Subject: Hand-guided router that corrects its own path

Hello,

Our crews fit out shops and exhibition stands, and we build our own field equipment. On site they cut openings and inlays in floors and panels that are too big to bring to a machine. We need a handheld auto-compensating router: the operator steers it roughly along a line with both hands, and the tool keeps the cutter on it. We'd build 10 a year.

It should correct at least 5 mm in every direction, follow a hand that wanders at 30 mm/s, and hold the line within 0.5 mm. The operator must see the path while cutting. We can stick printed marks on the work.

It takes our trim router as its spindle: 69 mm barrel, 1.5 kg, cutters up to 15 mm. The spindle must come out without tools. Allow 50 N of side load at the cutter, 100 N of downward feed and at least 35 mm of powered plunge. People lean on handles, so allow 250 N on one.

The spindle may run only while the operator holds a control. On a stop, or if the line is out of reach, the cutter must lift within 2 s. The stop should follow IEC 60204-1, category 1.

Our supply box gives 24 V and 100 W, and has a contactor with a 24 V coil for the spindle's outlet. Its four-core cord ends in a GX16 plug. The vacuum hose has a 1 inch cuff.

Without the spindle it must fit a case 400 mm wide, 330 deep and 300 high. With it, it should weigh no more than 7 kg. It works indoors in wood dust, and our fitters must be able to take up wear in the slides from outside with a hand key.

We have the usual equipment shop, with welding, machining, sheet work, printing and an electronics bench, and suppliers for castings, mouldings, cut sheet and coatings.

Regards,
Field Equipment

# The design

**What the cutter and the hands ask for**

1. **Load cases.** There are three: 50 N sideways at the cutter in any direction, 100 N of downward feed, and 250 N down on one grip. The spindle adds 1.5 kg to everything that moves. At ten a year, no piece justifies a mould or a die.

**Moving the cutter, not the tool**

2. **A flat stage pushed by two eccentrics.** Crossed slides are the obvious layout. Two miniature rails with blocks 14 mm high stack to 28 mm before any plates, and every millimetre has to be made up by a longer cutter. A single 6 mm plate sliding between pads does the same work. One eccentric turns in the plate itself. The other pushes it through a 66 mm link. Both lines of push point at the cutter and cross at 75°.

3. **Throw 6.6 mm, over ±71°.** Each line gets 6.6 × sin 71° = 6.2 mm each way, so the cutter covers a circle of about 6 mm radius. A 5 mm throw would give only 4.7 mm. A 10 mm throw would need 50 N × 10 / sin 75° = 0.52 N·m, more than the motor's rated 0.5.

4. **Direct drive.** At mid stroke, the worst place, the cutter moves 6.6 / sin 75° = 6.8 mm per radian. The cut takes 50 N × 6.8 mm = 0.34 N·m. Pad and wiper drag should bring that to about 0.41, an estimate still to be tested. The NEMA 17 steppers are rated at 0.5 N·m and hold 0.63. A gearbox with 0.5° of backlash would lose 0.06 mm at the cutter. A sixteenth step of the bare motor is 0.013 mm. Under the full 0.41 N·m its rotor lags by asin(0.41 / 0.63) / 50 = 0.8°, about 0.1 mm at the cutter, which counts against the 0.5 mm allowed.

5. **Speed.** At 600°/s and 5 mm of correction a cam stands at 49°, and the cutter still moves at 6.6 × cos 49° × 10.5 = 45 mm/s.

6. **Pads that can be reset.** Four acetal pads pressed into the housing set the stage's height. Under each stands a bronze M8 × 1 plug in the bottom plate. A key through the skid sets 0.05 mm of play and later takes up wear. The stage's black anodising is of the hard kind, because both its faces slide.

**Plunging a 1.5 kg spindle**

7. **One wide rail.** At full plunge the side load acts about 96 mm below the middle of the rail block: 50 N × 0.096 m = 4.8 N·m. A plain bush 46 mm long with 0.03 mm of play would let the cutter move 0.03 × 96 / 46 = 0.06 mm. I take an MGW12 rail, 24 mm wide, on a ribbed aluminium column.

8. **Tr8 × 2 screw.** At 30% efficiency, 100 N takes 100 × 0.002 / (2π × 0.3) = 0.11 N·m, and the nut's 40 N preload adds about 0.04. The motor holds 0.28. The screw locks itself, so there is no brake. The stroke is 43 mm, and slot ends in the column are the hard stops.

9. **The barrel stays above the deck.** It is 34.5 mm in radius and moves more than 5 mm, so it can't enter the 36.5 mm radius opening. A foot on the carriage holds its end 29 mm above the work at full plunge, and the foot itself clears the deck by 4 mm. The price is that depth of cut depends on how far the cutter stands out: only what reaches beyond those 29 mm cuts. The buyer has to name the thickest panel, so that cutters can be chosen for it.

10. **Lever clamp.** A slit ring 60 mm tall is drawn together by a cam lever that rests 10° past its crest. A lock nut sets the grip.

**Hands, sight and dust**

11. **Grips on metal arms.** Grips on the printed shoulders would send 250 N through 2.5 mm nylon walls. Instead, 10 × 11 mm aluminium arms lie on the bottom plate. With the load 145 mm out, the arm bends over the plate's edge at 91 mm: 250 × 54 = 13.5 N·m. On 170 mm³ after the wire groove, that is 80 MPa. The M5 bolt, 13.9 mm inside that edge, pulls about 970 N. Under each grip the sole runs out in a wing to 130 mm. With the tool's 58 N and the hand's 250 N on it, the wing bends at the same 91 mm: 308 × 27 = 8.3 N·m on 242 mm³, or 34 MPa.

12. **Screen and camera.** A 5 inch touch display faces the operator on a 38° slope. The camera's lens sits about 210 mm above the work and looks down and away from the operator at the marks. It hangs on a folded sheet held by two 8 mm milled cheeks that stand on the housing, so it doesn't depend on plastic.

13. **Dust.** A felt ring under the stage surrounds the cutter, and felt washers sweep the upper pads' tracks. A wall on the stage turns chips into a chamber under the deck, which leads to a 25.4 mm tube. Rubber flaps close the arch round the column. The driver board and the computer sit behind the mast in a room with its own vents.

**Stopping safely**

14. **Copper before code.** The contactor's coil is in series with the stop button and the cut button on the left grip. Opening either one cuts the spindle's supply. The right grip's button asks the controller to lift the cutter. After a stop the motor supply stays on for 1.7 to 3 s, so the cams hold while the cutter lifts: 43 / 30 = 1.4 s, about 1.5 s with the ramps.

15. **Counting steps.** Hall switches give the home positions, and a cam's count is checked each time it passes its switch. There are no encoders. A wrong count lifts the cutter.

**Making ten a year**

- Housing, bottom plate, stage, link, column, carriage, clamp, arms and cheeks: milled 6061-T6. Bearing seats that must agree are cut in one set-up. The lever is 7075-T6.
- Eccentrics, pads and lever pin: turned.
- Rim, body, hood, rear cover, grips and dust port: PA12 printed from powder. Threads that are undone are metal inserts.
- Mast: 5052-H32, laser cut and folded once.
- Skid, deck, felts, gasket, flaps and camera window: cut from sheet.
- Bought: steppers, rail, 6805 and 695 bearings, display, computer, camera, switches, sockets and screws.

**Cables**

- The two leads to the column hang in loops from a rubber grommet that grips them.
- The grips' wires lie in grooves in arms and housing.
- Each of the four 24 V leads has its own kind of plug at the driver board, so none can be swapped.

**Order of assembly**

1. Fit upper pads, felts and cam motors to the housing.
2. Join link, bearings and eccentrics to the stage, and bring it in from below.
3. Build the column aside, then dowel and screw it to the stage.
4. Close the bottom plate over the shafts, with its bearings in fresh retaining compound, and set the lower pads. Only then lock the eccentrics on their shafts, so that they take the stage's true height.
5. Fit arms, leads, rim and deck, then the clamp.
6. Fit the mast with its boards, then body, hood and rear cover.
7. Slide on the grips and screw them, plug in their buttons and snap them in.

For service, the rear cover opens the electronics, and the pads are set from below.

**Check against the brief**

- Correction 5 mm: met, about 6 mm.
- 30 mm/s: met by calculation, 45 mm/s at 5 mm.
- Line within 0.5 mm: to be tested. Camera, calibration and delay decide it. The rotor's lag leaves about 0.4 mm, which a hand at 30 mm/s covers in 13 ms, so the delay from picture to cams must be worked out. If it is longer, the tool needs a faster camera or a motion sensor.
- Path visible: to be tested. The screen is there, but it needs software to draw the path.
- Both hands: met, with a grip on each arm.
- Spindle 69 mm, 1.5 kg, out without tools: met in the layout. The bore has the barrel's nominal size, so slip and grip are to be tested.
- 15 mm cutter: met. It needs 7.5 + 11 = 18.5 mm at the corner of the cams' range, and the base opening is 22 mm in radius.
- 50 N side load: met on motor torque, with the drag and the column's stiffness to be tested. Each cam pushes its shaft sideways with about 60 N, drag included, and catalogues often allow a NEMA 17 only about 30 N. So each shaft's end runs in a 695 bearing in the bottom plate, which is dowelled to the housing. The bearing sets in retaining compound where the shaft stands, so it doesn't force the shaft aside. By leverage the higher cam still puts 60 × 11.5 / 22.5 = 31 N on the motor's own front bearing, and the shaft's stiffness adds to that, so the motor's rating is to be confirmed.
- 100 N feed: met by the motor's torque at low speed. Its bearings take the screw's thrust, and their rating is to be confirmed. The tool weighs only about 58 N with its spindle, so the operator has to press down with the other 42 N.
- Plunge 35 mm: met, 43 mm.
- 250 N on a grip: met in arm, wing and bolt. 6061-T6 yields at about 240 MPa, against 80 in the arm and 34 in the wing. The bolt's 970 N on 14.2 mm² is 68 MPa, and even a class 4.6 screw yields at 240. The nylon grips are to be tested. On a sole that ended at 93 mm, the tool would tip above about 100 N on one side only. The wings reach 130 mm from the middle, where 58 × 130 = 7.5 N·m holds against 250 × 15 = 3.8 N·m. Full feed lifts more than the tool's weight, so during a plunge both grips must be pressed.
- Spindle only while held: met for its supply. The cutter coasts after that, so the run-down is to be tested.
- Lift within 2 s: about 1.5 s calculated. To be tested, since the screw turns at 900 rpm. If the line is out of reach, software must notice it and start the lift within the remaining 0.5 s. That software is still to be written.
- Stop category 1: provided for at the stop button, to be tested. Missed if the cord is lost or the power switch is turned off: the spindle's supply drops, but the cutter stays down and the cams let go. A capacitor bank, kept off the spindle line, must feed drives and controller through the lift, about 47 W × 1.5 s = 71 J. Its cells, their charging within the supply's 100 W and their place are to be worked out.
- 24 V, 100 W, GX16: met, about 47 W.
- Hose cuff: met in nominal size, 25.4 mm for 1 inch. The tube's printed diameter is to be matched to the buyer's cuff.
- Wood dust: to be tested. Felts, flaps and walls are there, but how well they seal isn't known. Missed at the electronics' vents, which are open slots 2.5 mm wide and need filters.
- Case: met, 344 × 290 × 256 mm.
- 7 kg: met on the estimate, 4.4 + 1.5 = 5.9 kg.
- Wear taken up from outside: met for the stage, missed for the plunge rail, which has no adjustment and is replaced when worn. Question to the buyer: will that do, or must the plunge get a dovetail slide with a gib set by key from outside, at the price of more friction and a stronger motor to overcome it?
- Ten a year: met, with no moulds or dies.

**Still open**

The model that follows doesn't have these yet:

- Holding up its release: the capacitor bank and the vents' filters.
- Also holding it up, unless the buyer accepts the rail as it is: the plunge slide and its motor.

design.py (build123d, millimetres) builds the pieces and their assembly, and ends with product, the parts list, where each made piece names the folder of its shop programs. Its other words: bodies: what moves as one, the first standing still; joins: how the copies of a body hold; joints: a tree, each at 0 in the pose drawn; holds_by: the pair that keeps a setting, or hand, or load; stops: copies that meet at the end of a range; loops: pins that close a linkage; couples: gears, screws, belts and cables; followers: pushed along until they touch; cables: drawn only; order: each copy with the way it comes from, and how far; show: about six seconds of the product at work; bends: pressed aside as the other moves; limbs: a latch, tab or flap that bends as part of its piece; yearly: how many are made in a year; spec: the ratings, loads, sizes and flows of such a product; aside: pushed off its place meanwhile; drives: what moves each axis; tools: tool points with their payload; unit: two parts of one bought reducer or screw; tolerances: datums, sizes and fits that matter, by piece. Part 1 of 3:

FILE: design.py
"""Handheld auto-compensating router.

Two steppers turn eccentrics that shift a flat stage under the deck; the stage carries a column on which a third
stepper plunges the spindle clamp. The spindle is the payload. 
The origin lies on the work under the cutter. Pieces of the frame, the stage and the column are drawn about that origin."""
import functools
import math
from bisect import bisect
from itertools import accumulate

from build123d import *


# ---------------------------------------------------------------- screws and small parts
PITCH = {2: 0.4, 2.5: 0.45, 3: 0.5, 4: 0.7, 5: 0.8, 8: 1.0}
CLEAR = {2: 2.2, 2.5: 2.9, 3: 3.4, 4: 4.5, 5: 5.5}
SINK = {3: 6.9, 4: 9.2, 5: 11.4}  # countersinks for ISO 10642 heads
SUNK = {d: (top - 2.24 * d) / 2 for d, top in SINK.items()}  # how far such a head lies under the face
INSERT_D, INSERT_L, STANDOFF_D = 4, 5, 4.2
ARM_THREAD, COLUMN_THREAD, SHELF_THREAD, CLAMP_THREAD, LIP_THREAD, NUT_THREAD = 11.5, 11.5, 8.5, 6, 7, 7.5  # depths of blind threads
MAGNET_D, MAGNET_H = 4, 2
LEAD_IN = 0.4
GAP = 0.3  # a side, between printed pieces and their neighbours
WIDE_CLEAR = 3.8  # for M3 screws that go into the inserts of a printed piece
WALL = 2.5

# ---------------------------------------------------------------- base
BASE_W, BASE_FRONT, BASE_R = 188, -68, 25
BASE_BACK = 176
SKID_T, SKID_INSET, PLATE_T, DECK_T, DECK_Z = 1, 1, 5, 2, 21
FLOOR = SKID_T + PLATE_T
RIM_TOP, SKIN_T = DECK_Z - DECK_T, 1.5
SOLE_EDGE = 3  # so much of the sole shows under the rim
RIM_FOOT = SOLE_EDGE + GAP
CUTTER_HOLE_D, OPENING_W, RING_D, RING_STRIP = 44, 73, 100, 2.5
SOLE_WINGS, NECK_HOLE = (260, 80, 12), (90, 112, 22)  # wings under the grips: across both, depth, corners; hole round a grip's neck: from, to, width
CHAMBER_D, CHAMBER_END, DUCT_W = 98, -15, 24  # dust chamber and duct under the deck
RIM_SCREWS = [(s * x, y) for x, y in ((38, -61.5), (87.5, -18), (76, 165)) for s in (1, -1)]
PORT = (-68, -36.5)
PORT_D, PORT_BORE, PORT_H, COLLAR_D, COLLAR_BORE, COLLAR_H = 25.4, 22, 33, 42, 37, 15  # the tube takes a 1 inch hose cuff
POD, POD_D, POD_BORE, POD_Z = (80.5, 148), 26, 21.5, 36  # behind the shoulders: the stop button on the left, the inlet on the right
PODS = [(s * POD[0], POD[1]) for s in (-1, 1)]
PANEL_THREAD, PANEL_NUT_D, PANEL_NUT_H, STOP_L, JACK_L = 16, 20, 3, 20, 14  # M16 x 1
JACK_PINS = [(i * 2.5, j * 2.5) for i, j in ((1, 1), (-1, 1), (1, -1), (-1, -1))]  # 24 V, 0 V and the two ends of the contactor's coil

# ---------------------------------------------------------------- correction stage
MOTOR_X, MOTOR_Y, MOTOR_Z = 63, 93, 23
MOTOR_W, MOTOR_HOLES, PILOT_D, SHAFT_D, SHAFT_FLAT = 42.3, 31, 22, 5, 2  # NEMA 17
PILOT_BORE, CAM_MOTOR_L, CAM_SHAFT_L = 22.05, 47, 20
ROTOR_D, END_CAP, MOTOR_THREAD, MOTOR_LEAD_AT = 25, 8, 5, 4
THROW, CAM_SWING, LINK_L = 6.6, 71, 66
CAM_BEARING, HINGE_BEARING = (25, 37, 7), (5, 13, 4)  # 6805 and 695, sealed: bore, outside, width
CAM_SEAT, HINGE_SEAT = CAM_BEARING[1] - 0.025, HINGE_BEARING[1] - 0.015  # only the outer rings are pressed, so the bearings keep their clearance
CAM_JOURNAL = CAM_BEARING[0] - 0.02  # a slip fit, held by retaining compound
SHAFT_SEAT = HINGE_BEARING[1] + 0.1  # the bearing at a cam shaft's end sets in retaining compound where the shaft stands
SEAT_LEDGE = 1
EYE_D, EYE_LEDGE_D, HINGE_EYE_D, HINGE_LEDGE_D, HINGE_BOSS_D = 42, 34, 18, 11, 7
CAM_FLANGE_D, CAM_FLANGE_T, CAM_BOSS_D, CAM_BOSS_H = 28, 1, 13, 5
CAM_H, CAM_BORE = CAM_BEARING[2] + CAM_FLANGE_T + CAM_BOSS_H, SHAFT_D + 0.02
SET_SCREW_Z = CAM_H - CAM_BOSS_H / 2
HINGE_SCREW_HEAD, HINGE_SCREW_L = 1.5, 5
STAGE_GAP, STAGE_T, STAGE_PLAY = 0.5, 6, 0.05
STAGE_Z = FLOOR + STAGE_GAP
STAGE_TOP = STAGE_Z + STAGE_T
EYE_H = SEAT_LEDGE + CAM_BEARING[2]
LINK_Z, LINK_T, LINK_GAP = STAGE_TOP - SEAT_LEDGE, SEAT_LEDGE + HINGE_BEARING[2], 0.5
STAGE_YAW = -5  # the cams hold the stage turned by this much
STAGE_RING_D, STEADY_X, STEADY_Y, TAIL_X, TAIL_Y, STAGE_BLEND = 68, 60.5, (-5, 29), 31, 120, 7
LINK_SWING, LINK_RECESS_W = (-15, 3), HINGE_EYE_D + 3  # how far the link turns on the stage while the cams run through their ranges
CHIP_WALL_T, CHIP_WALL_TOP, CHIP_WALL_END = 3, 17, -10  # behind the cutter; it is open toward the dust chamber
TAB_R, TAB_ANGLE, TAB_W = 28, 76, 8  # the tab on each eye carries the home magnet
PAD_D, PAD_H, PAD_BEVEL, PAD_KEY, PAD_KEY_DEPTH = 8, 5, 0.7, 3, 2.5
PADS = [(s * x, y) for x, y in ((46, 14), (13, 106)) for s in (1, -1)]  # each lower pad stands under an upper one
UPPER_PAD_D, UPPER_PAD_Z = PAD_D + 0.08, STAGE_TOP + STAGE_PLAY  # a press fit
FELT_T, FELT_GAP = 2, 1.8  # the wipers, free and squeezed
STAGE_WIPER, PAD_WIPER = (64, 58), (14, 8.5)  # outside, bore

THROW_ANGLE = math.degrees(math.atan2(MOTOR_Y, MOTOR_X)) - 90  # at mid stroke the throw lies square to the line to the cutter
MOTORS = [(MOTOR_X, MOTOR_Y), (-MOTOR_X, MOTOR_Y)]
STAGE_EYE = Vector(MOTORS[0]) + Vector(THROW, 0).rotate(Axis.Z, THROW_ANGLE)
LINK_EYE = Vector(-STAGE_EYE.X, STAGE_EYE.Y)
HINGE = LINK_EYE - LINK_EYE.normalized() * LINK_L  # the link points at the cutter
LINK_ANGLE = math.degrees(math.atan2(-LINK_EYE.Y, -LINK_EYE.X))
OWN_EYE, OWN_HINGE = (p.rotate(Axis.Z, -STAGE_YAW) for p in (STAGE_EYE, HINGE))  # as they lie on the stage
STAGE_MAGNET = OWN_EYE + Vector(TAB_R, 0).rotate(Axis.Z, TAB_ANGLE - STAGE_YAW)
LINK_MAGNET = Vector(TAB_R, 0).rotate(Axis.Z, 180 - TAB_ANGLE - LINK_ANGLE)
MOTOR_PATTERN = [(i * MOTOR_HOLES / 2, j * MOTOR_HOLES / 2) for i, j in ((1, 1), (-1, 1), (-1, -1), (1, -1))]
MOTOR_SCREWS = [(x + u, y + v) for x, y in MOTORS for u, v in MOTOR_PATTERN]

# ---------------------------------------------------------------- stage housing
ROOF, CAM_ROOF, CAM_ROOM_R, LINK_WAY_W = 13.5, 20, 28.3, 37
HOUSING_IN, HOUSING_OUT, HOUSING_BACK, HOUSING_BLEND = 37.5, 88, 161, 5.5
FRONT_LEG_X, FRONT_LEG_END, REAR_LEG_X, REAR_LEG_Y = 72, 72, (46, 60), 122.5
BRIDGE_Y, REAR_WALL_Y, MOTOR_DECK_X, MOTOR_DECK_Y, MOTOR_DECK_END = (97.5, 138.5), 131.5, 41, (63, 119), 131
PLATE_SCREWS = [(s * x, y) for x, y in ((76, 12), (84, 28), (80, 52), (25, 135)) for s in (1, -1)]
BODY_SCREWS = [(s * x, y) for x, y in ((84, 67), (53, 125.5)) for s in (1, -1)]
CHEEK_X, MAST_SCREW_Y, MAST_DOWEL_Y = 51, (140, 156), 148
MAST_SCREWS = [(s * CHEEK_X, y) for y in MAST_SCREW_Y for s in (1, -1)]
MAST_DOWELS = [(s * CHEEK_X, MAST_DOWEL_Y) for s in (1, -1)]
WIRE_W, WIRE_DEPTH, WIRE_X, WIRE_Y, WIRE_OUT, WIRE_R = 3, 2, 65, 38, 89.8, 7  # groove for the lead of the grip's button

# ---------------------------------------------------------------- plunge
PLUNGE = (-5, 38)
RAIL_W, RAIL_H, RAIL_L, RAIL_Z, RAIL_END, RAIL_PITCH, RAIL_SINK = 24, 8.5, 110, 57, 15, 40, 4.5  # MGW12
BLOCK_W, BLOCK_L, BLOCK_H, BLOCK_UNDER, BLOCK_Z, BLOCK_PATTERN, BLOCK_THREAD = 40, 46, 14, 3.4, 100.5, (28, 15), 3.6
RAIL_SCREWS = [RAIL_Z + RAIL_END + k * RAIL_PITCH for k in range(3)]
BLOCK_SCREWS = [(i * BLOCK_PATTERN[0] / 2, BLOCK_Z + j * BLOCK_PATTERN[1] / 2) for i in (1, -1) for j in (1, -1)]
PAD_Y, CARRIAGE_T, CARRIAGE_Z, LIP_T, LIP_Y, LIP_SCREW_Y = 43, 5, 56, 4, 35.5, 39
CARRIAGE_BACK = PAD_Y + CARRIAGE_T
SEAT_Z, SEAT_T, SEAT_W, SEAT_Y = 34, 4, 20, 31.5  # the end of the spindle's barrel stands on this foot
WEB_Y = CARRIAGE_BACK + BLOCK_H
COLUMN_W, COLUMN_TOP, WING_Y, WING_BEVEL, RIB_T = 52, 170, 55, 3, 5
WEB_T, COLUMN_BACK, FOOT_TOP, POCKET_R = 7, 85, 30, 5.5
WEB_BACK = WEB_Y + WEB_T
COLUMN_SCREWS = [(s * 20, y) for y in (67, 80) for s in (1, -1)]
COLUMN_DOWELS, DOWEL_D, DOWEL_L = [(10, 73), (-10, 77)], 3, 10
DOWEL_HOLE, DOWEL_SEAT, DOWEL_SLIP = DOWEL_L - STAGE_T + 2, DOWEL_D - 0.015, DOWEL_D + 0.05
SHELF_Z, SHELF_T, SHELF_BACK, SHELF_SCREW_X = 118, 8, 116, 7
SCREW_Y, SCREW_D, SCREW_L, SCREW_LEAD, PLUNGE_MOTOR_L = 91, 8, 100, 2, 34  # Tr8 x 2
NUT_D, NUT_L, NUT_FLANGE_D, NUT_FLANGE_T, NUT_PCD = 10.2, 10, 25, 3.5, 19
NUT_SPRING_D, NUT_SPRING_L, NUT_FOLLOWER_L = 12.5, 11, 4
FORK_Z, FORK_H, LEG_X, LEG_W, LEG_BEVEL, SLOT_W, SLOT_R = 58, 16, 16.5, 6, 1, 8, 2
FORK_YOKE, FORK_NECK, FORK_HALF, FORK_BACK, FORK_SLOT, FORK_R = (70.5, 78), 11, 13, 110.5, 10.4, 2.2
FORK_SCREWS = [(s * LEG_X, FORK_Z + FORK_H / 2 + k * 4.5) for s in (1, -1) for k in (1, -1)]
PLUNGE_SENSOR_Y = 106.5
SHELF_SCREWS = [(s * SHELF_SCREW_X, SHELF_Z + SHELF_T / 2) for s in (1, -1)]
PLUNGE_MOTOR_SCREWS = [(u, SCREW_Y + v) for u, v in MOTOR_PATTERN]
NUT_SCREWS = [(s * NUT_PCD / 2, SCREW_Y) for s in (1, -1)]

# ---------------------------------------------------------------- spindle clamp
BORE_D, CLAMP_D, CLAMP_Z, CLAMP_H = 69, 75, 54, 60  # takes the 69 mm barrel of a trim router
CLAMP_TOP, BOLT_Z = CLAMP_Z + CLAMP_H, CLAMP_Z + CLAMP_H / 2
CLAMP_PAD_W, CLAMP_BLEND, SLIT_W = 42, 4.2, 1.6
LUG_X, LUG_Y, LUG_H, LUG_SPOT, LUG_SPOT_D = 45.5, (-15, 11), 16, 0.5, 10.5
BOLT_X, BOLT_HOLE, BOLT_L, WASHER_T = 41.2, 4.8, 42, 1
LEVER_H, LEVER_CAM_R, LEVER_THROW, LEVER_CREST, LEVER_PIN_D, LEVER_PIN_PLAY = 14, 7, 1.5, 46, 7, 0.05
LEVER_R, LEVER_T, LEVER_SWEEP, LEVER_BLEND = 62, 3.5, 38, 3.2
LEVER_SLOT_D, LEVER_SLOT_W, LEVER_SLOT_AT, LEVER_SLOT_ANGLE = 22, 4.5, 11.5, -55
LEVER_SWING = (-56, 3)  # shut, the cam is 10 degrees past its crest and a finger goes behind the tip
LEVER_NOSE_R, LEVER_NOSE_AT, LEVER_NOSE_BLEND = 3.5, 16.5, 2.1  # the nose stops the lever on the rear lug, so far ahead of the pin
TIP_L, TIP_WALL, TIP_PLAY = 6, 0.9, 0.25
LEVER_CAM = Vector(LEVER_THROW, 0).rotate(Axis.Z, LEVER_CREST - 90)
LEVER_ARC = LEVER_CAM - Vector(0, LEVER_R - LEVER_CAM_R)
LEVER_NOSE = Vector(LUG_X - BOLT_X + LEVER_NOSE_R + 0.1, -LEVER_NOSE_AT).rotate(Axis.Z, -LEVER_SWING[0])
LEVER_PIN = Vector(BOLT_X, LUG_Y[1] - LUG_SPOT + WASHER_T + LEVER_CAM_R - LEVER_CAM.Y, BOLT_Z)

# ---------------------------------------------------------------- body, hood and what they carry
BODY_Y, BODY_BACK, SHOULDER_Z, SHOULDER_R, SHOULDER_EDGE, BODY_EDGE = 60, 124, 72, 18, 9, 2.4
BODY_FOOT = DECK_Z + GAP  # the body seats on the housing, clear of the deck
ARCH_W, ARCH_Z, ARCH_R, ARCH_BLEND, ARCH_IN_Z, ARCH_IN_R, ARCH_LIP = 90, 182, 14, 10, 175.5, 6, 7
CURTAIN_T, CURTAIN_HEM, CURTAIN_PITCH, CURTAIN_SLIT = 0.5, 3.6, 12, 0.4
MOTOR_HEADROOM = 0.5
HOOD_W, HOOD_Y, HOOD_KNEE, HOOD_SLOPE, HOOD_BEND_R, HEAD_L, HEAD_R, HOOD_EDGE = 134, 112, 192, 38, 10, 104, 13, 1.5
TOWER_BACK, HEAD_T, THROAT_R = 172, 45, 12
WINDOW_W, WINDOW_H, WINDOW_S, WINDOW_BEVEL = 110, 62, 62, 1.2  # a 5 inch panel
GLASS, PANEL = (119, 71, 1.1), (118, 70, 5)
SCREEN_LIP, GASKET_T, GASKET_GAP = 1.5, 2.5, 1.7  # foam between the hood's lip and the glass, free and squeezed
GLASS_FRONT = SCREEN_LIP + GASKET_GAP
DISPLAY_BACK = GLASS_FRONT + GLASS[2] + PANEL[2]
DISPLAY_SCREWS, DISPLAY_BAR = [(40, 18.5), (-40, 18.5)], (94, 12, 36, 2)  # bar: width, from, to, thickness
BOSS_D = 9
HOOD_SCREWS = [(s * 59, z) for z in (90, 165) for s in (1, -1)]
COVER_SCREWS = [(s * 60, z) for z in (42, 145) for s in (1, -1)]
HEAD_SCREWS = [(s * 50, 96.5) for s in (1, -1)]
ROCKER, ROCKER_HOLE = (0, 31), (19.4, 13.2)  # in the rear cover
VENT_L, VENT_W, VENT_PITCH = 36, 2.5, 6
MAST_Y, MAST_T, MAST_R, MAST_W, MAST_SHOULDER = 132, 2.5, 3, HOOD_W - 2 * (WALL + GAP), 183
MAST_HEAD_W, MAST_HEAD_T, MAST_HEAD_END = 110, 15, 97
UNDER_MAST = MAST_HEAD_T + MAST_T
CHEEK_T, CHEEK_END, CHEEK_DEPTH, CHEEK_THROAT_R = 8, 94, (38, 26), 12  # depth under the hood's face at throat and tip
CHEEK_SCREW_Z, CHEEK_SCREW_S, CHEEK_THREAD, MAST_THREAD = (42, 105, 168), (30, 84), 6.5, 13.5
LEAD_X, LEAD_Z, LOOP_X, LOOP_Z, LEADS_APART = 34, 30, -31.5, 150, 3.5  # where the leads pass the mast
LEAD_SLOT, GROMMET_LIP, GROMMET_RIM, MOTOR_LEAD_D, SENSOR_LEAD_D = (17, 9), 1.5, 1.5, 3, 2
LEAD_SLOTS = [(LEAD_X, LEAD_Z, 0), (-LEAD_X, LEAD_Z, 180), (LOOP_X, LOOP_Z, 0)]
CAMERA, CAMERA_S, LENS_D, LENS_L = (25, 24), 88, 14, 17  # M12 lens
PANE_D, PANE_T, PANE_HOLE_D = 26, 1.5, 21
CAMERA_HOLES = [(s * 10.5, y) for y in (-10, 2.5) for s in (1, -1)]
CAMERA_SCREWS = [(x, CAMERA_S + s) for x, s in CAMERA_HOLES]
COMPUTER, COMPUTER_S, COMPUTER_PATTERN, POST = (85, 56, 1.4), 47, (58, 49), 8
COMPUTER_HOLES = [(3.5 - COMPUTER[0] / 2 + i * COMPUTER_PATTERN[0], j * COMPUTER_PATTERN[1] / 2) for i in (0, 1) for j in (1, -1)]
COMPUTER_SCREWS = [(-x, COMPUTER_S + s) for x, s in COMPUTER_HOLES]

# ---------------------------------------------------------------- boards
BOARD_T, BOARD_R = 1.6, 2
DRIVER_BOARD, DRIVER_Z = (90, 100), 90
DRIVER_HOLES = [(i * (DRIVER_BOARD[0] / 2 - 4), j * (DRIVER_BOARD[1] / 2 - 4)) for i in (1, -1) for j in (1, -1)]
DRIVER_SCREWS = [(-x, DRIVER_Z + y) for x, y in DRIVER_HOLES]
JST_PITCH, JST_AMPS = {"PH": 2, "XH": 2.5, "VH": 3.96}, {"PH": 2, "XH": 3, "VH": 10}
JST_SHROUD = {"PH": (3.9, (-2.8, 1.7), 6), "XH": (4.9, (-3.4, 2.35), 7), "VH": (5.84, (-5.2, 4.5), 11)}  # length beyond the row of pins, front and back, height
JST_POCKET = {"PH": (2.9, (-2.3, 1.2), 1.5), "XH": (3.3, (-2.6, 1.5), 2), "VH": (4, (-4.3, 2.1), 3.2)}  # the same, and its floor
JST_MATED = {"PH": 8, "XH": 9.8, "VH": 16.5}  # height with the plug in
CONNECTORS = {  # series and poles; each of the four 24 V leads has a plug of its own kind, so none can be swapped
    "Power": ("VH", 2), "Stop lead": ("PH", 3), "Button lead": ("PH", 2), "Contactor lead": ("XH", 2), "Signal": ("XH", 3), "Motor": ("XH", 4), "Computer": ("XH", 5)}
SOCKETS = {  # on the driver board: kind, middle of the row, its angle
    "inlet": ("Power", 26, -43, 0), "stop": ("Stop lead", -27, -44, 0),
    "stage motor": ("Motor", -39.5, -5, 90), "pivot motor": ("Motor", 39.5, -5, 90), "plunge motor": ("Motor", 39.5, 29, 90),
    "stage home": ("Signal", -39.5, -24, 90), "pivot home": ("Signal", 39.5, -24, 90), "plunge home": ("Signal", 24, 45, 0),
    "left grip": ("Button lead", 39.5, 12, 90), "right grip": ("Signal", -39.5, 12, 90), "computer": ("Computer", -24, 45, 0), "spindle": ("Contactor lead", 39.5, -36, 90)}
VH_PIN_HOLE, VH_PEG_HOLE, VH_PEG = 1.7, 1.45, (-1.5, 3.4)  # the peg, placed from pin 1, lets the header in one way round
HALL_BOARD, HALL_EDGE, HALL_HOLES = (24, 12), 3, [(9, 2), (-9, 2)]  # about the sensor, which lies HALL_EDGE inside the front edge
HALL_BEVEL = (13.5, 2.5)  # along the front edge and the side: this corner stays out of the stage cam's room
HALL_MOUTH, HALL_PLUG = HALL_BOARD[1] - HALL_EDGE - 1, 2  # a JST SH socket, low enough for the magnet's tab to pass over, and how far its plug stands out
HALL_AT = [(s * 75, 122.3) for s in (1, -1)]  # each switches within the working stroke
SENSOR_LEAD_Z = FLOOR + BOARD_T + SENSOR_LEAD_D
HALL_SCREWS = [(x + u, y + v) for x, y in HALL_AT for u, v in HALL_HOLES]
PLUNGE_HALL_SCREWS = [(u, PLUNGE_SENSOR_Y + v) for u, v in HALL_HOLES]

# ---------------------------------------------------------------- grip and arms
ARM_W, ARM_H, ARM_KNEE, ARM_ANGLE, ARM_RISE, ARM_R = 10, 11, 107, 50, 26.5, 5.5
ARM_Z = FLOOR + ARM_H / 2
ARM_SCREW_X, ARM_BOLT_X = 84, 77  # the screw holds the arm back against the housing, the bolt down on the plate
ARM_SCREWS, ARM_BOLTS = [(s * ARM_SCREW_X, ARM_Z) for s in (1, -1)], [(s * ARM_BOLT_X, 0) for s in (1, -1)]
SOLE_SCREWS = [  # all that are sunk in the bottom plate: thread, hole, places
    (3, WIDE_CLEAR, RIM_SCREWS), (3, CLEAR[3], PLATE_SCREWS + BODY_SCREWS), (4, CLEAR[4], MAST_SCREWS), (5, CLEAR[5], ARM_BOLTS)]
GRIP_SCREW_AT, GRIP_SCREW_SEAT, GRIP_SPOT_D, GRIP_STRAP, GRIP_STRAP_W = 19, 3.5, 8.2, (4, 32), 15  # along the arm's rise
SOCKET_PLAY, GRIP_WAY_D, BUTTON_PLUG = GAP, 7, (5, 3, 8)
GRIP_ROWS = [  # oval sections: x, middle y and z, half length, half width, lean of the length from y
    (-94.5, 0, 12, 11, 11, 90), (-100, 0, 13.5, 11.5, 11, 90), (-106, 0, 16.5, 12.5, 11, 90), (-112, 0, 21, 15, 12, 88),
    (-117, 0, 29, 18, 14, 85), (-121, 0, 41, 24, 17, 78), (-126, 0, 53, 32, 21, 70), (-134, -2, 55, 36, 24, 62),
    (-144, -8, 53, 42, 25, 54), (-153, -15, 51, 44, 23, 50), (-161, -22, 50, 40, 19, 48), (-167, -28, 46, 30, 14, 48),
    (-171, -33, 42, 15, 7, 48), (-172, -34, 41, 3, 1.5, 48)]
GRIP_ROOM_ROWS = [
    (-131, -1, 57, 24, 15, 66), (-136, -3, 55, 31, 20, 60), (-144, -8, 53, 38, 21, 54), (-153, -15, 51, 40, 19, 50),
    (-160, -21, 50, 35, 15, 48), (-166, -27, 47, 22, 9, 48)]
BUTTON, BUTTON_WAY, BUTTON_D, BUTTON_L, BUTTON_WELL_D = (-138, 7, 85), (0.2, 0.05, 1), 12, 14, 15

UP, DOWN, BACK, FRONT = (0, 0, 1), (0, 0, -1), (0, 1, 0), (0, -1, 0)
ON, UNDER = (Align.CENTER, Align.CENTER, Align.MIN), (Align.CENTER, Align.CENTER, Align.MAX)
SIN, COS = math.sin(math.radians(HOOD_SLOPE)), math.cos(math.radians(HOOD_SLOPE))
HEAD = Plane((0, HOOD_Y, HOOD_KNEE), x_dir=(1, 0, 0), z_dir=(0, -SIN, COS))  # the sloping face of the hood


# ================================================================ helpers
def aim(point, way):
    return Plane(point, z_dir=way).location


def at_z(z, spots, way=UP):
    return [aim((x, y, z), way) for x, y, *_ in spots]


def at_y(y, spots, way=BACK):
    return [aim((x, y, z), way) for x, z in spots]


def in_head(depth, spots, outward=True):
    """Places (x, distance up the slope) at a depth under the hood's sloping face."""
    return [HEAD.location * aim((x, s, -depth), UP if outward else DOWN) for x, s in spots]


def head_yz(s, depth):
    return HOOD_Y + s * COS + depth * SIN, HOOD_KNEE + s * SIN - depth * COS


def head_s(y, depth):
    """How far up the slope the level at that depth meets the upright plane at y."""
    return (y - HOOD_Y - depth * SIN) / COS


def drill(places, d, depth):
    with Locations(*places):
        Cylinder(d / 2, depth, align=UNDER, mode=Mode.SUBTRACT)


def sink(places, d, depth=None):
    """A 90 degree countersink or lead-in, d across at the face."""
    depth = depth or d / 2 - 1
    with Locations(*places):
        Cone(d / 2 - depth, d / 2, depth, align=UNDER, mode=Mode.SUBTRACT)


def core_depth(d, thread):
    return thread + 3 * PITCH[d]


def tap_blind(places, d, thread):
    drill(places, d, thread)
    drill(places, d - PITCH[d], core_depth(d, thread))


def seat(places, d, depth):
    drill(places, d, depth)
    sink(places, d + 2 * LEAD_IN, LEAD_IN)


def outline(corners, plane=Plane.XY):
    """A polygon from corners (u, v) or (u, v, radius)."""
    with BuildSketch(plane) as sketch:
        points = [c[:2] for c in corners]
        area = sum(a[0] * b[1] - a[1] * b[0] for a, b in zip(points, points[1:] + points[:1]))
        Polygon(*(points if area > 0 else points[::-1]), align=None)
        for u, v, r in (c for c in corners if len(c) == 3 and c[2] > 0):
            fillet(sketch.vertices().sort_by_distance((u, v, 0))[0], r)
    return sketch.sketch


def both_sides(half):
    return half + [(-c[0], *c[1:]) for c in reversed(half)]


def inner_corners(sketch):
    """The sharp corners of a sketch's outer edge that point inward."""
    face, found = sketch.faces()[0], []
    for vertex in face.outer_wire().vertices():
        round_it = [Vector(vertex) + Vector(0.2, 0).rotate(Axis.Z, 10 * k + 1) for k in range(36)]
        if sum(face.is_inside(p) for p in round_it) > 19:
            found.append(vertex)
    return found


def level(z):
    return Plane.XY.offset(z)


def upright(y):
    """The plane at y with x and z as its axes; it faces the user."""
    return Plane.XZ.offset(-y)


def base_outline(z, inset=0):
    with BuildSketch(level(z)) as sketch:
        with Locations((0, (BASE_FRONT + BASE_BACK) / 2)):
            RectangleRounded(BASE_W - 2 * inset, BASE_BACK - BASE_FRONT - 2 * inset, BASE_R - inset)
    return sketch.sketch


def sole_wings(z):
    """The strip of the sole that runs out under the grips, with a hole round each grip's neck."""
    start, end, width = NECK_HOLE
    with BuildSketch(level(z)) as sketch:
        RectangleRounded(*SOLE_WINGS)
        with Locations(*[(s * (start + end) / 2, 0) for s in (1, -1)]):
            Rectangle(end - start, width, mode=Mode.SUBTRACT)
    return sketch.sketch


def keyhole(z, d, width, back):
    """A circle round the cutter with a slot toward the back."""
    with BuildSketch(level(z)) as sketch:
        Circle(d / 2)
        Rectangle(width, back, align=(Align.CENTER, Align.MIN))
    return sketch.sketch


def block(x, y, z, mode=Mode.ADD):
    """A box between the given pairs of coordinates."""
    with Locations((min(x), min(y), min(z))):
        Box(abs(x[1] - x[0]), abs(y[1] - y[0]), abs(z[1] - z[0]), align=Align.MIN, mode=mode)


def wide(width):
    return -width / 2, width / 2


# ================================================================ sole and stage housing
def make_skid():  # its holes let a key reach every screw and pad from below
    with BuildPart() as skid:
        extrude(base_outline(0, SKID_INSET), SKID_T)
        extrude(sole_wings(0), SKID_T)
        for d, spots in [(SINK[d], spots) for d, _, spots in SOLE_SCREWS] + [(PAD_D, PADS)]:
            drill(at_z(SKID_T, spots), d + 2 * GAP, SKID_T)
        drill(at_z(SKID_T, [(0, 0)]), CUTTER_HOLE_D, SKID_T)
    return skid.part


def make_bottom_plate():
    with BuildPart() as plate:
        extrude(base_outline(SKID_T, SKID_INSET), SOLE_EDGE - SKID_T)
        extrude(base_outline(SKID_T, WALL + 2 * GAP), PLATE_T)
        extrude(sole_wings(SKID_T), PLATE_T)
        seat(at_z(FLOOR, MOTORS), SHAFT_SEAT, HINGE_BEARING[2])
        for d, spots in ((CUTTER_HOLE_D, [(0, 0)]), (HINGE_LEDGE_D, MOTORS), (DOWEL_SLIP, MAST_DOWELS), (PAD_D, PADS), (2, HALL_SCREWS)):
            drill(at_z(FLOOR, spots), d, PLATE_T)
        for d, hole, spots in SOLE_SCREWS:
            drill(at_z(FLOOR, spots), hole, PLATE_T)
            sink(at_z(SKID_T, spots, DOWN), SINK[d])
    return plate.part


def make_lower_pad():  # an M8 x 1 plug, run up from under the sole until the stage slides without play; it takes up wear too
    with BuildPart() as pad:
        Cylinder(PAD_D / 2, PAD_H, align=ON)
        chamfer(pad.edges().filter_by(GeomType.CIRCLE), PAD_BEVEL)
        with BuildSketch():
            RegularPolygon(PAD_KEY / 2, 6, major_radius=False)
        extrude(amount=PAD_KEY_DEPTH, mode=Mode.SUBTRACT)
        drill(at_z(0, [(0, 0)], DOWN), PAD_KEY, PAD_KEY_DEPTH + 0.5)
    return pad.part


def make_upper_pad():  # it stands on the floor of its pocket, and is the datum of the stage's height
    with BuildPart() as pad:
        Cylinder(UPPER_PAD_D / 2, PAD_H, align=ON)
        chamfer(pad.edges().filter_by(GeomType.CIRCLE).sort_by(Axis.Z)[-1], LEAD_IN)
    return pad.part


def make_stage_wiper():  # at its free thickness; it keeps the cutter's chips from under the stage
    return make_tube(*STAGE_WIPER, FELT_T)


def make_pad_wiper():  # at its free thickness; it sweeps the track of an upper pad
    return make_tube(*PAD_WIPER, FELT_T)


def wire_way(side):
    """The middle line of the groove that takes a grip's lead round the front leg."""
    return [(side * WIRE_X, ARM_W / 2 - 3), (side * WIRE_X, WIRE_Y), (side * WIRE_OUT, WIRE_Y), (side * WIRE_OUT, WIRE_Y + 2 * WIRE_R)]


def make_stage_housing():
    front, r = ARM_W / 2, HOUSING_BLEND
    (leg_in, leg_out), (deck_front, deck_back) = REAR_LEG_X, MOTOR_DECK_Y
    plan = both_sides([(MOTOR_DECK_X, BRIDGE_Y[0], r), (MOTOR_DECK_X, deck_front, r), (HOUSING_IN, STEADY_Y[1], r), (HOUSING_IN, front, 2), (HOUSING_OUT, front, 1),
                       (HOUSING_OUT, deck_back, 14), (leg_out, deck_back, r), (leg_out, HOUSING_BACK, 3), (leg_in, HOUSING_BACK, 3), (leg_in, BRIDGE_Y[1], r)])
    with BuildPart() as housing:
        extrude(outline(plan, level(ROOF)), MOTOR_Z - ROOF)
        # spacer legs; a wall between the rear ones shuts the stage off from the tower
        with BuildSketch(level(FLOOR)):
            for side in (1, -1):
                add(outline([(side * FRONT_LEG_X, 0), (side * BASE_W, 0), (side * BASE_W, FRONT_LEG_END), (side * FRONT_LEG_X, FRONT_LEG_END)]))
            add(outline(both_sides([(leg_in, REAR_WALL_Y, r), (leg_in, REAR_LEG_Y, 2), (BASE_W, REAR_LEG_Y), (BASE_W, BASE_BACK)])))
            add(outline(plan), mode=Mode.INTERSECT)
        extrude(amount=ROOF - FLOOR)
        # rooms for the cams and the link
        with BuildSketch(level(FLOOR)) as rooms:
            with Locations(*MOTORS):
                Circle(CAM_ROOM_R)
            for side in (1, -1):
                add(outline([(side * MOTOR_X, FRONT_LEG_END), (side * BASE_W, FRONT_LEG_END), (side * BASE_W, MOTOR_Y + CAM_ROOM_R), (side * MOTOR_X, MOTOR_Y + CAM_ROOM_R)]))
            with Locations((HINGE + LINK_EYE) / 2):
                SlotCenterToCenter(LINK_L + 4, LINK_WAY_W, rotation=LINK_ANGLE)
        extrude(amount=CAM_ROOF - FLOOR, mode=Mode.SUBTRACT)
        # only the motor decks stand above the deck
        with BuildSketch(level(RIM_TOP)):
            Rectangle(2 * BASE_W, 2 * BASE_BACK)
            for side in (1, -1):
                add(outline([(side * MOTOR_DECK_X, deck_front), (side * BASE_W, deck_front), (side * BASE_W, MOTOR_DECK_END), (side * MOTOR_DECK_X, MOTOR_DECK_END)]), mode=Mode.SUBTRACT)
        extrude(amount=MOTOR_Z - RIM_TOP, mode=Mode.SUBTRACT)
        with BuildSketch(level(RIM_TOP)):
            for side in (1, -1):
                with BuildLine() as groove:
                    FilletPolyline(*wire_way(side), radius=WIRE_R)
                    offset(amount=WIRE_W / 2)
                make_face()
        extrude(amount=-WIRE_DEPTH, mode=Mode.SUBTRACT)
        seat(at_z(MOTOR_Z, MOTORS), PILOT_BORE, MOTOR_Z - CAM_ROOF)
        drill(at_z(MOTOR_Z, MOTOR_SCREWS + BODY_SCREWS), CLEAR[3], MOTOR_Z - FLOOR)
        sink(at_z(CAM_ROOF, MOTOR_SCREWS, DOWN), SINK[3])
        for d, spots in ((3, PLATE_SCREWS), (CLEAR[4], MAST_SCREWS)):
            drill(at_z(RIM_TOP, spots), d, RIM_TOP - FLOOR)
        drill(at_z(RIM_TOP, MAST_DOWELS), DOWEL_SEAT, RIM_TOP - FLOOR)
        drill(at_z(ROOF, PADS, DOWN), PAD_WIPER[0] + GAP, STAGE_TOP + FELT_GAP - ROOF)
        drill(at_z(ROOF, PADS, DOWN), PAD_D, UPPER_PAD_Z + PAD_H - ROOF)
        tap_blind(at_y(front, ARM_SCREWS, FRONT), 4, ARM_THREAD)
    return housing.part


# ================================================================ stage, link and cams
def make_stage():
    ring, seat_z, r = STAGE_RING_D / 2, STAGE_Z + SEAT_LEDGE, STAGE_BLEND
    arm_front, arm_back = STEADY_Y
    arm = [(STEADY_X, arm_front, r), (STEADY_X, arm_back, r)]  # a steadying arm on each side of the cutter
    web = [(ring + 2, arm_back, r), (ring + 2, WING_Y, 2 * r), (OWN_EYE.X + 8, OWN_EYE.Y - 16), (OWN_EYE.X, OWN_EYE.Y + 16)]  # out to the cam's eye
    tail = [(TAIL_X, TAIL_Y, 2 * r), (-TAIL_X, TAIL_Y, r), (-TAIL_X, WING_Y, 2 * r), (-ring - 12, arm_back, r)]
    with BuildPart() as stage:
        with BuildSketch(level(STAGE_Z)) as plan:
            add(outline(arm + web + tail + [(-x, y, r) for x, y, r in arm[::-1]]))
            Circle(ring)
            with Locations(OWN_EYE):
                Circle(EYE_D / 2)
            fillet(inner_corners(plan), r)
        extrude(amount=STAGE_T)
        with BuildSketch(level(LINK_Z)) as eye:
            with Locations(OWN_EYE):
                Circle(EYE_D / 2)
            with Locations((OWN_EYE + STAGE_MAGNET) / 2):
                SlotCenterToCenter(TAB_R, TAB_W, rotation=TAB_ANGLE - STAGE_YAW)
            fillet(inner_corners(eye), 3.2)
        extrude(amount=STAGE_Z + EYE_H - LINK_Z)
        # a wall behind the cutter turns its chips toward the dust chamber
        with BuildSketch(level(STAGE_TOP)):
            Circle(CUTTER_HOLE_D / 2 + CHIP_WALL_T)
            with Locations((0, CHIP_WALL_END)):
                Rectangle(BASE_W, BASE_W, align=(Align.CENTER, Align.MAX), mode=Mode.SUBTRACT)
        extrude(amount=CHIP_WALL_TOP - STAGE_TOP)
        with BuildSketch(level(STAGE_Z)):
            Circle(STAGE_WIPER[0] / 2)
            Circle(STAGE_WIPER[1] / 2, mode=Mode.SUBTRACT)
        extrude(amount=FELT_GAP - STAGE_GAP, mode=Mode.SUBTRACT)
        # the link's end swings in a shallow recess, round a boss
        with BuildSketch(level(STAGE_TOP)):
            with Locations(*[Location(OWN_HINGE, LINK_ANGLE - STAGE_YAW + swing) * Pos(-LINK_L / 3, 0) for swing in LINK_SWING]):
                SlotCenterToCenter(2 * LINK_L / 3, LINK_RECESS_W)
            with Locations(OWN_HINGE):
                Circle(HINGE_BOSS_D / 2, mode=Mode.SUBTRACT)
        extrude(amount=LINK_Z - LINK_GAP - STAGE_TOP, mode=Mode.SUBTRACT)
        seat(at_z(STAGE_Z + EYE_H, [OWN_EYE]), CAM_SEAT, CAM_BEARING[2])
        drill(at_z(seat_z, [OWN_EYE]), EYE_LEDGE_D, SEAT_LEDGE)
        drill(at_z(LINK_Z, [STAGE_MAGNET], DOWN), MAGNET_D + 0.1, MAGNET_H)
        drill(at_z(CHIP_WALL_TOP, [(0, 0)]), CUTTER_HOLE_D, CHIP_WALL_TOP - STAGE_Z)
        for d, spots in ((4, [OWN_HINGE]), (CLEAR[4], COLUMN_SCREWS), (DOWEL_SEAT, COLUMN_DOWELS)):
            drill(at_z(STAGE_TOP, spots), d, STAGE_T)
        sink(at_z(STAGE_Z, COLUMN_SCREWS, DOWN), SINK[4])
    return stage.part


def make_pivot_link():  # about its large eye
    with BuildPart() as link:
        with BuildSketch() as plan:
            Circle(EYE_D / 2)
            with Locations((LINK_L / 2, 0)):
                SlotCenterToCenter(LINK_L, HINGE_EYE_D)
            with Locations(LINK_MAGNET / 2):
                SlotCenterToCenter(TAB_R, TAB_W, rotation=180 - TAB_ANGLE - LINK_ANGLE)
            fillet(inner_corners(plan), 4.2)
        extrude(amount=LINK_T)
        Cylinder(EYE_D / 2, EYE_H, align=ON)
        for x, d, width, ledge in ((0, CAM_SEAT, CAM_BEARING[2], EYE_LEDGE_D), (LINK_L, HINGE_SEAT, HINGE_BEARING[2], HINGE_LEDGE_D)):
            seat(at_z(SEAT_LEDGE + width, [(x, 0)]), d, width)
            drill(at_z(SEAT_LEDGE, [(x, 0)]), ledge, SEAT_LEDGE)
        drill(at_z(0, [LINK_MAGNET], DOWN), MAGNET_D + 0.1, MAGNET_H)
    return link.part


def make_eccentric():  # about the motor's shaft, with the throw along x
    with BuildPart() as cam:
        with Locations((THROW, 0, 0)):
            Cylinder(CAM_JOURNAL / 2, CAM_BEARING[2], align=ON)
        chamfer(cam.edges().filter_by(GeomType.CIRCLE).sort_by(Axis.Z)[0], LEAD_IN)
        with Locations((THROW, 0, CAM_BEARING[2])):
            Cylinder(CAM_FLANGE_D / 2, CAM_FLANGE_T, align=ON)
        with Locations((0, 0, CAM_H)):
            Cylinder(CAM_BOSS_D / 2, CAM_BOSS_H, align=UNDER)
        seat(at_z(CAM_H, [(0, 0)]), CAM_BORE, CAM_H)
        sink(at_z(0, [(0, 0)], DOWN), CAM_BORE + 2 * LEAD_IN, LEAD_IN)
        drill([aim((CAM_BOSS_D / 2, 0, SET_SCREW_Z), (1, 0, 0))], 3, CAM_BOSS_D / 2)
    return cam.part


# ================================================================ column and carriage
def make_column():
    half, inner = COLUMN_W / 2, COLUMN_W / 2 - RIB_T
    with BuildPart() as column:
        section = both_sides([(inner, WEB_Y), (inner, WING_Y + WING_BEVEL), (inner + WING_BEVEL, WING_Y), (half, WING_Y), (half, COLUMN_BACK)])
        extrude(outline(section, level(STAGE_TOP)), COLUMN_TOP - STAGE_TOP)
        # the back is a pocket between two ribs, which end under the motor shelf
        pocket = both_sides([(inner, FOOT_TOP, POCKET_R), (inner, SHELF_Z), (COLUMN_W, SHELF_Z), (COLUMN_W, COLUMN_TOP)])
        extrude(outline(pocket, upright(COLUMN_BACK)), COLUMN_BACK - WEB_BACK, mode=Mode.SUBTRACT)
        # the ends of two slots are the hard stops of the plunge
        with BuildSketch(upright(WEB_BACK)):
            with Locations(*[(s * LEG_X, FORK_Z + FORK_H / 2 + sum(PLUNGE) / 2) for s in (1, -1)]):
                RectangleRounded(SLOT_W, FORK_H + PLUNGE[1] - PLUNGE[0], SLOT_R)
        extrude(amount=WEB_T, mode=Mode.SUBTRACT)
        drill(at_y(WEB_Y, [(0, z) for z in RAIL_SCREWS], FRONT), 4, WEB_T)
        shelf_screws = at_y(WEB_Y, SHELF_SCREWS, FRONT)
        drill(shelf_screws, CLEAR[4], WEB_T)
        sink(shelf_screws, SINK[4])
        tap_blind(at_z(STAGE_TOP, COLUMN_SCREWS, DOWN), 4, COLUMN_THREAD)
        seat(at_z(STAGE_TOP, COLUMN_DOWELS, DOWN), DOWEL_SLIP, DOWEL_HOLE)
    return column.part


def make_motor_shelf():
    top = SHELF_Z + SHELF_T
    with BuildPart() as shelf:
        extrude(outline(both_sides([(COLUMN_W / 2, WEB_BACK), (COLUMN_W / 2, SHELF_BACK, 8)]), level(SHELF_Z)), SHELF_T)
        seat(at_z(top, [(0, SCREW_Y)]), PILOT_BORE, SHELF_T)
        drill(at_z(top, PLUNGE_MOTOR_SCREWS), CLEAR[3], SHELF_T)
        drill(at_z(top, PLUNGE_HALL_SCREWS), 2, SHELF_T)
        tap_blind(at_y(WEB_BACK, SHELF_SCREWS, FRONT), 4, SHELF_THREAD)
    return shelf.part


def make_carriage():
    with BuildPart() as carriage:
        half = [(SEAT_W / 2, SEAT_Z - SEAT_T, 2), (SEAT_W / 2, CARRIAGE_Z, 6.5), (BLOCK_W / 2, CARRIAGE_Z, 2), (BLOCK_W / 2, CLAMP_TOP + LIP_T, 2)]
        extrude(outline(both_sides(half), upright(CARRIAGE_BACK)), CARRIAGE_BACK - SEAT_Y)
        # the clamp lies between a lip and the spindle's foot, which keeps the barrel above the deck at full plunge
        block(wide(BLOCK_W), (SEAT_Y, PAD_Y), (SEAT_Z, CLAMP_TOP), Mode.SUBTRACT)
        block(wide(BLOCK_W), (SEAT_Y, LIP_Y), (CLAMP_TOP, CLAMP_TOP + LIP_T), Mode.SUBTRACT)
        drill(at_y(PAD_Y, BLOCK_SCREWS + FORK_SCREWS, FRONT), CLEAR[3], CARRIAGE_T)
        sink(at_y(PAD_Y, BLOCK_SCREWS, FRONT), SINK[3])
        drill(at_z(CLAMP_TOP + LIP_T, [(0, LIP_SCREW_Y)]), CLEAR[3], LIP_T)
    return carriage.part


def make_nut_fork():  # its legs reach through the column to the carriage
    outer, inner, (yoke_front, yoke_back) = LEG_X + LEG_W / 2, LEG_X - LEG_W / 2, FORK_YOKE
    half = [(inner, yoke_front, FORK_R), (inner, CARRIAGE_BACK), (outer, CARRIAGE_BACK), (outer, yoke_back), (FORK_NECK, yoke_back, FORK_R),
            (FORK_HALF, SCREW_Y - 3, 6), (FORK_HALF, FORK_BACK, 6)]
    with BuildPart() as fork:
        with BuildSketch(level(FORK_Z)):
            add(outline(both_sides(half)))
            with Locations((0, (WEB_Y + SCREW_Y) / 2)):
                SlotCenterToCenter(SCREW_Y - WEB_Y, FORK_SLOT, rotation=90, mode=Mode.SUBTRACT)
        extrude(amount=FORK_H)
        chamfer(fork.edges().group_by(Axis.Z)[0] + fork.edges().group_by(Axis.Z)[-1], LEG_BEVEL)
        drill(at_y(yoke_back, FORK_SCREWS), CLEAR[3], yoke_back - CARRIAGE_BACK)
        tap_blind(at_z(FORK_Z, NUT_SCREWS, DOWN), 3, NUT_THREAD)
        drill(at_z(FORK_Z + FORK_H, [(0, PLUNGE_SENSOR_Y)]), MAGNET_D + 0.1, MAGNET_H)
    return fork.part


def make_spindle_clamp():
    with BuildPart() as clamp:
        with BuildSketch(level(CLAMP_Z)) as ring:
            Circle(CLAMP_D / 2)
            add(outline(both_sides([(CLAMP_PAD_W / 2, 0), (CLAMP_PAD_W / 2, PAD_Y, 1)])))
            fillet(inner_corners(ring), 2 * CLAMP_BLEND)
        extrude(amount=CLAMP_H)
        with BuildSketch(level(BOLT_Z)) as lugs:
            Circle(CLAMP_D / 2)
            add(outline([(0, LUG_Y[0]), (LUG_X, LUG_Y[0], 0.5), (LUG_X, LUG_Y[1], 0.5), (0, LUG_Y[1])]))
            fillet(inner_corners(lugs), CLAMP_BLEND)
        extrude(amount=LUG_H / 2, both=True)
        seat(at_z(CLAMP_TOP, [(0, 0)]), BORE_D, CLAMP_H)
        block((0, LUG_X), wide(SLIT_W), (CLAMP_Z, CLAMP_TOP), Mode.SUBTRACT)
        drill(at_y(LUG_Y[1], [(BOLT_X, BOLT_Z)]), BOLT_HOLE, LUG_Y[1] - LUG_Y[0] + CLAMP_BLEND)
        drill(at_y(PAD_Y, [(BOLT_X, BOLT_Z)]), LUG_SPOT_D, PAD_Y - LUG_Y[1] + LUG_SPOT)
        tap_blind(at_y(PAD_Y, FORK_SCREWS), 3, CLAMP_THREAD)
        tap_blind(at_z(CLAMP_TOP, [(0, LIP_SCREW_Y)]), 3, LIP_THREAD)
    return clamp.part


def make_clamp_lever():  # about its pin
    with BuildPart() as lever:
        with BuildSketch() as plan:
            with Locations(LEVER_ARC):
                Circle(LEVER_R)
                Circle(LEVER_R - LEVER_T, mode=Mode.SUBTRACT)
            add(outline([tuple(LEVER_ARC + Vector(0, r).rotate(Axis.Z, -a))[:2] for r, a in ((0, 0), (2 * LEVER_R, 0), (2 * LEVER_R, LEVER_SWEEP))]), mode=Mode.INTERSECT)
            with Locations(LEVER_CAM):
                Circle(LEVER_CAM_R)
            fillet(inner_corners(plan), LEVER_BLEND)
        extrude(amount=LEVER_H / 2, both=True)
        with BuildSketch(level(-LEVER_SLOT_W / 2)) as nosed:
            add(plan.sketch)
            with Locations(LEVER_NOSE):
                Circle(LEVER_NOSE_R)
            fillet(inner_corners(nosed), LEVER_NOSE_BLEND)
        extrude(amount=(LEVER_H + LEVER_SLOT_W) / 2)
        drill(at_z(LEVER_H / 2, [(0, 0)]), LEVER_PIN_D, LEVER_H)
        with BuildSketch():
            with Locations(Rot(0, 0, LEVER_SLOT_ANGLE) * Pos(LEVER_SLOT_AT + LEVER_SLOT_D / 2, 0)):
                SlotCenterToCenter(LEVER_SLOT_D, LEVER_SLOT_D)
        extrude(amount=LEVER_SLOT_W / 2, both=True, mode=Mode.SUBTRACT)
    return lever.part


def make_lever_pin():  # the draw bolt screws into it
    with BuildPart() as pin:
        Cylinder((LEVER_PIN_D - LEVER_PIN_PLAY) / 2, LEVER_H)
        chamfer(pin.edges().filter_by(GeomType.CIRCLE), LEAD_IN)
        drill(at_y(LEVER_PIN_D, [(0, 0)]), 4, 2 * LEVER_PIN_D)
    return pin.part


def make_lever_tip():  # a cap over the lever's end, about the middle of that end
    with BuildPart() as tip:
        block((-TIP_L, TIP_WALL), wide(LEVER_T + 2 * (TIP_PLAY + TIP_WALL)), wide(LEVER_H + 2 * (TIP_PLAY + TIP_WALL)))
        fillet(tip.edges().filter_by(Axis.X) + tip.faces().sort_by(Axis.X)[-1].edges(), 0.8)
        block((-TIP_L, 0), wide(LEVER_T + 2 * TIP_PLAY), wide(LEVER_H + 2 * TIP_PLAY), Mode.SUBTRACT)
    return tip.part

# ================================================================ rim, deck and dust port
def make_base_rim():
    skin, front = RIM_TOP - SKIN_T, ARM_W / 2 - GAP
    port, strip = Vector(PORT), OPENING_W + 2 * RING_STRIP
    duct = Location(port / 2, math.degrees(math.atan2(port.Y, port.X)))
    with BuildPart() as rim:
        extrude(base_outline(RIM_FOOT), DECK_Z - RIM_FOOT)
        block(wide(BASE_W), (BASE_FRONT, BODY_Y + WALL), (RIM_TOP, DECK_Z), Mode.SUBTRACT)
        extrude(base_outline(SKID_T, WALL), skin - SKID_T, mode=Mode.SUBTRACT)
        # open above the housing, under the body and under the hood
        with BuildSketch(level(skin)):
            add(outline(both_sides([(BASE_W / 2 - WALL, front), (BASE_W / 2 - WALL, BODY_BACK - WALL, SHOULDER_R - WALL)])))
            for side in (1, -1):
                add(outline([(side * x, y) for x, y in ((WIRE_X - 5, -front), (BASE_W / 2 - WALL, -front), (BASE_W / 2 - WALL, front), (WIRE_X - 5, front))]))
            add(outline(both_sides([(HOOD_W / 2 - WALL, BODY_Y), (HOOD_W / 2 - WALL, TOWER_BACK - 2 * WALL)])))
        extrude(amount=DECK_Z - skin, mode=Mode.SUBTRACT)
        # dust chamber, and the duct to the port; the bottom plate is their floor, and above the stage's arms the wall runs on to the housing
        for foot, end in ((FLOOR, CHAMBER_END), (ROOF, front)):
            with BuildSketch(level(foot)):
                Circle(CHAMBER_D / 2 + WALL)
                with Locations(duct):
                    SlotCenterToCenter(port.length, DUCT_W + 2 * WALL)
                    SlotCenterToCenter(port.length, DUCT_W, mode=Mode.SUBTRACT)
                Circle(CHAMBER_D / 2, mode=Mode.SUBTRACT)
                with Locations((0, end)):
                    Rectangle(BASE_W, BASE_W, align=(Align.CENTER, Align.MIN), mode=Mode.SUBTRACT)
            extrude(amount=skin - foot)
        # a cross wall carries the mast's bulkhead on to the sides, with a notch for each sensor's lead
        for (x, _), side in zip(HALL_AT, (1, -1)):
            cross = MAST_Y + MAST_T + GAP, MAST_Y + MAST_T + GAP + 2
            block((side * (REAR_LEG_X[1] + GAP), side * (BASE_W / 2 - 1)), cross, (FLOOR, DECK_Z))
            block((x - SENSOR_LEAD_D / 2 - GAP, x + SENSOR_LEAD_D / 2 + GAP), cross, (FLOOR, SENSOR_LEAD_Z + SENSOR_LEAD_D / 2 + GAP), Mode.SUBTRACT)
        with Locations(*at_z(DECK_Z, PODS)):
            Cylinder(POD_D / 2, POD_Z - DECK_Z, align=ON)
        fillet(rim.edges().group_by(Axis.Z)[-1], 1.5)
        drill(at_z(POD_Z - WALL, PODS), POD_BORE, POD_Z - WALL - skin)
        drill(at_z(POD_Z, PODS), PANEL_THREAD + 2 * GAP, WALL)
        with Locations(*at_z(FLOOR, RIM_SCREWS)):
            Cylinder(BOSS_D / 2, skin - FLOOR, align=ON)
        drill(at_z(FLOOR, RIM_SCREWS, DOWN), INSERT_D, 8)
        # the ring that shows through the deck
        extrude(keyhole(RIM_TOP, RING_D, strip, BODY_Y + WALL), DECK_T)
        extrude(keyhole(skin, OPENING_W, OPENING_W, BODY_BACK), DECK_Z - skin, mode=Mode.SUBTRACT)
        drill(at_z(RIM_TOP, [PORT]), PORT_D + 2 * GAP, SKIN_T)
        for side in (1, -1):
            block((side * FRONT_LEG_X, side * BASE_W), wide(ARM_W + 2 * GAP), (SKID_T, FLOOR + ARM_H + GAP), Mode.SUBTRACT)
            block((side * (BASE_W / 2 - WALL), side * BASE_W), wide(SOLE_WINGS[1] + 2 * GAP), (SKID_T, FLOOR + GAP), Mode.SUBTRACT)
    return rim.part


def make_deck():
    with BuildPart() as deck:
        extrude(base_outline(RIM_TOP), DECK_T)
        block(wide(BASE_W), (BODY_Y + WALL - GAP, BASE_BACK), (RIM_TOP, DECK_Z), Mode.SUBTRACT)
        extrude(keyhole(RIM_TOP, RING_D + 2 * GAP, OPENING_W + 2 * (RING_STRIP + GAP), BODY_BACK), DECK_T, mode=Mode.SUBTRACT)
        drill(at_z(DECK_Z, [PORT]), PORT_D + 2 * GAP, DECK_T)
    return deck.part


def make_dust_port():
    with BuildPart() as port:
        with BuildSketch(Plane.XZ):
            spigot = DECK_T + SKIN_T
            add(outline([(PORT_BORE / 2, -spigot), (PORT_D / 2 - LEAD_IN, -spigot), (PORT_D / 2, LEAD_IN - spigot), (PORT_D / 2, 0), (COLLAR_D / 2, 0),
                         (COLLAR_D / 2, COLLAR_H, 0.6), (COLLAR_BORE / 2, COLLAR_H, 0.6), (COLLAR_BORE / 2, WALL), (PORT_D / 2, WALL),
                         (PORT_D / 2, PORT_H, 0.5), (PORT_BORE / 2, PORT_H, 0.5)]))
        revolve(axis=Axis.Z)
    return port.part


# ================================================================ body, hood and rear cover
def body_form(inset, foot, arch_back):
    """Two shoulders and the arch between them as one solid, smaller all round by inset."""
    half, top, front, arch = BASE_W / 2 - inset, SHOULDER_Z - inset, BODY_Y + inset, ARCH_W / 2 - inset
    with BuildPart() as form:
        extrude(outline(both_sides([(half, front), (half, BODY_BACK - inset, SHOULDER_R - inset)]), level(foot)), top - foot)
        fillet(form.faces().sort_by(Axis.Z)[-1].edges().sort_by(Axis.Y)[1:], SHOULDER_EDGE - inset)
        rise = [(arch + ARCH_BLEND + 4, foot), (arch + ARCH_BLEND + 4, top), (arch, top, ARCH_BLEND + inset), (arch, ARCH_Z - inset, ARCH_R - inset)]
        extrude(outline(both_sides(rise), upright(front)), front - arch_back)
    return form.part


def mouth(grow):
    """The opening of the arch."""
    return both_sides([(OPENING_W / 2 + grow, BODY_FOOT), (OPENING_W / 2 + grow, ARCH_IN_Z + grow, ARCH_IN_R + grow)])


def make_body():
    arch_back = HOOD_Y + WALL
    with BuildPart() as body:
        add(body_form(0, BODY_FOOT, arch_back))
        fillet(body.faces().sort_by(Axis.Y)[0].edges().sort_by(Axis.Z)[1:], BODY_EDGE)
        add(body_form(WALL, DECK_Z - 1, arch_back + 1), mode=Mode.SUBTRACT)
        # the mouth of the arch, with a lip behind its edge
        extrude(outline(mouth(CURTAIN_HEM + 2 * GAP), upright(BODY_Y + 1)), 1 - ARCH_LIP)
        extrude(outline(mouth(0), upright(BODY_Y)), -ARCH_LIP, mode=Mode.SUBTRACT)
        # open at the back, into the hood
        block(wide(2 * REAR_LEG_X[0]), (HOOD_Y, BODY_BACK), (DECK_Z, SHOULDER_Z + ARCH_BLEND), Mode.SUBTRACT)
        block(wide(2 * (REAR_LEG_X[1] + 1)), (BODY_BACK - 2 * WALL, BODY_BACK), (DECK_Z, MOTOR_Z + GAP), Mode.SUBTRACT)
        # the roof is thinner over the motors
        with BuildSketch(level(MOTOR_Z + CAM_MOTOR_L + MOTOR_HEADROOM)):
            with Locations(*MOTORS):
                RectangleRounded(MOTOR_W + 2 * MOTOR_HEADROOM, MOTOR_W + 2 * MOTOR_HEADROOM, 6)
        extrude(amount=-WALL, mode=Mode.SUBTRACT)
        with BuildSketch(level(MOTOR_Z)):
            for x, y in BODY_SCREWS:
                with Locations((x, y)):
                    Circle(BOSS_D / 2 - GAP)
                wall = BODY_Y + 1 if y < MOTOR_Y else BODY_BACK - 1
                with Locations((x, (y + wall) / 2)):
                    Rectangle(BOSS_D - 2 * GAP, abs(y - wall))
        extrude(amount=14)
        drill(at_z(MOTOR_Z, BODY_SCREWS, DOWN), INSERT_D, 10)
    return body.part
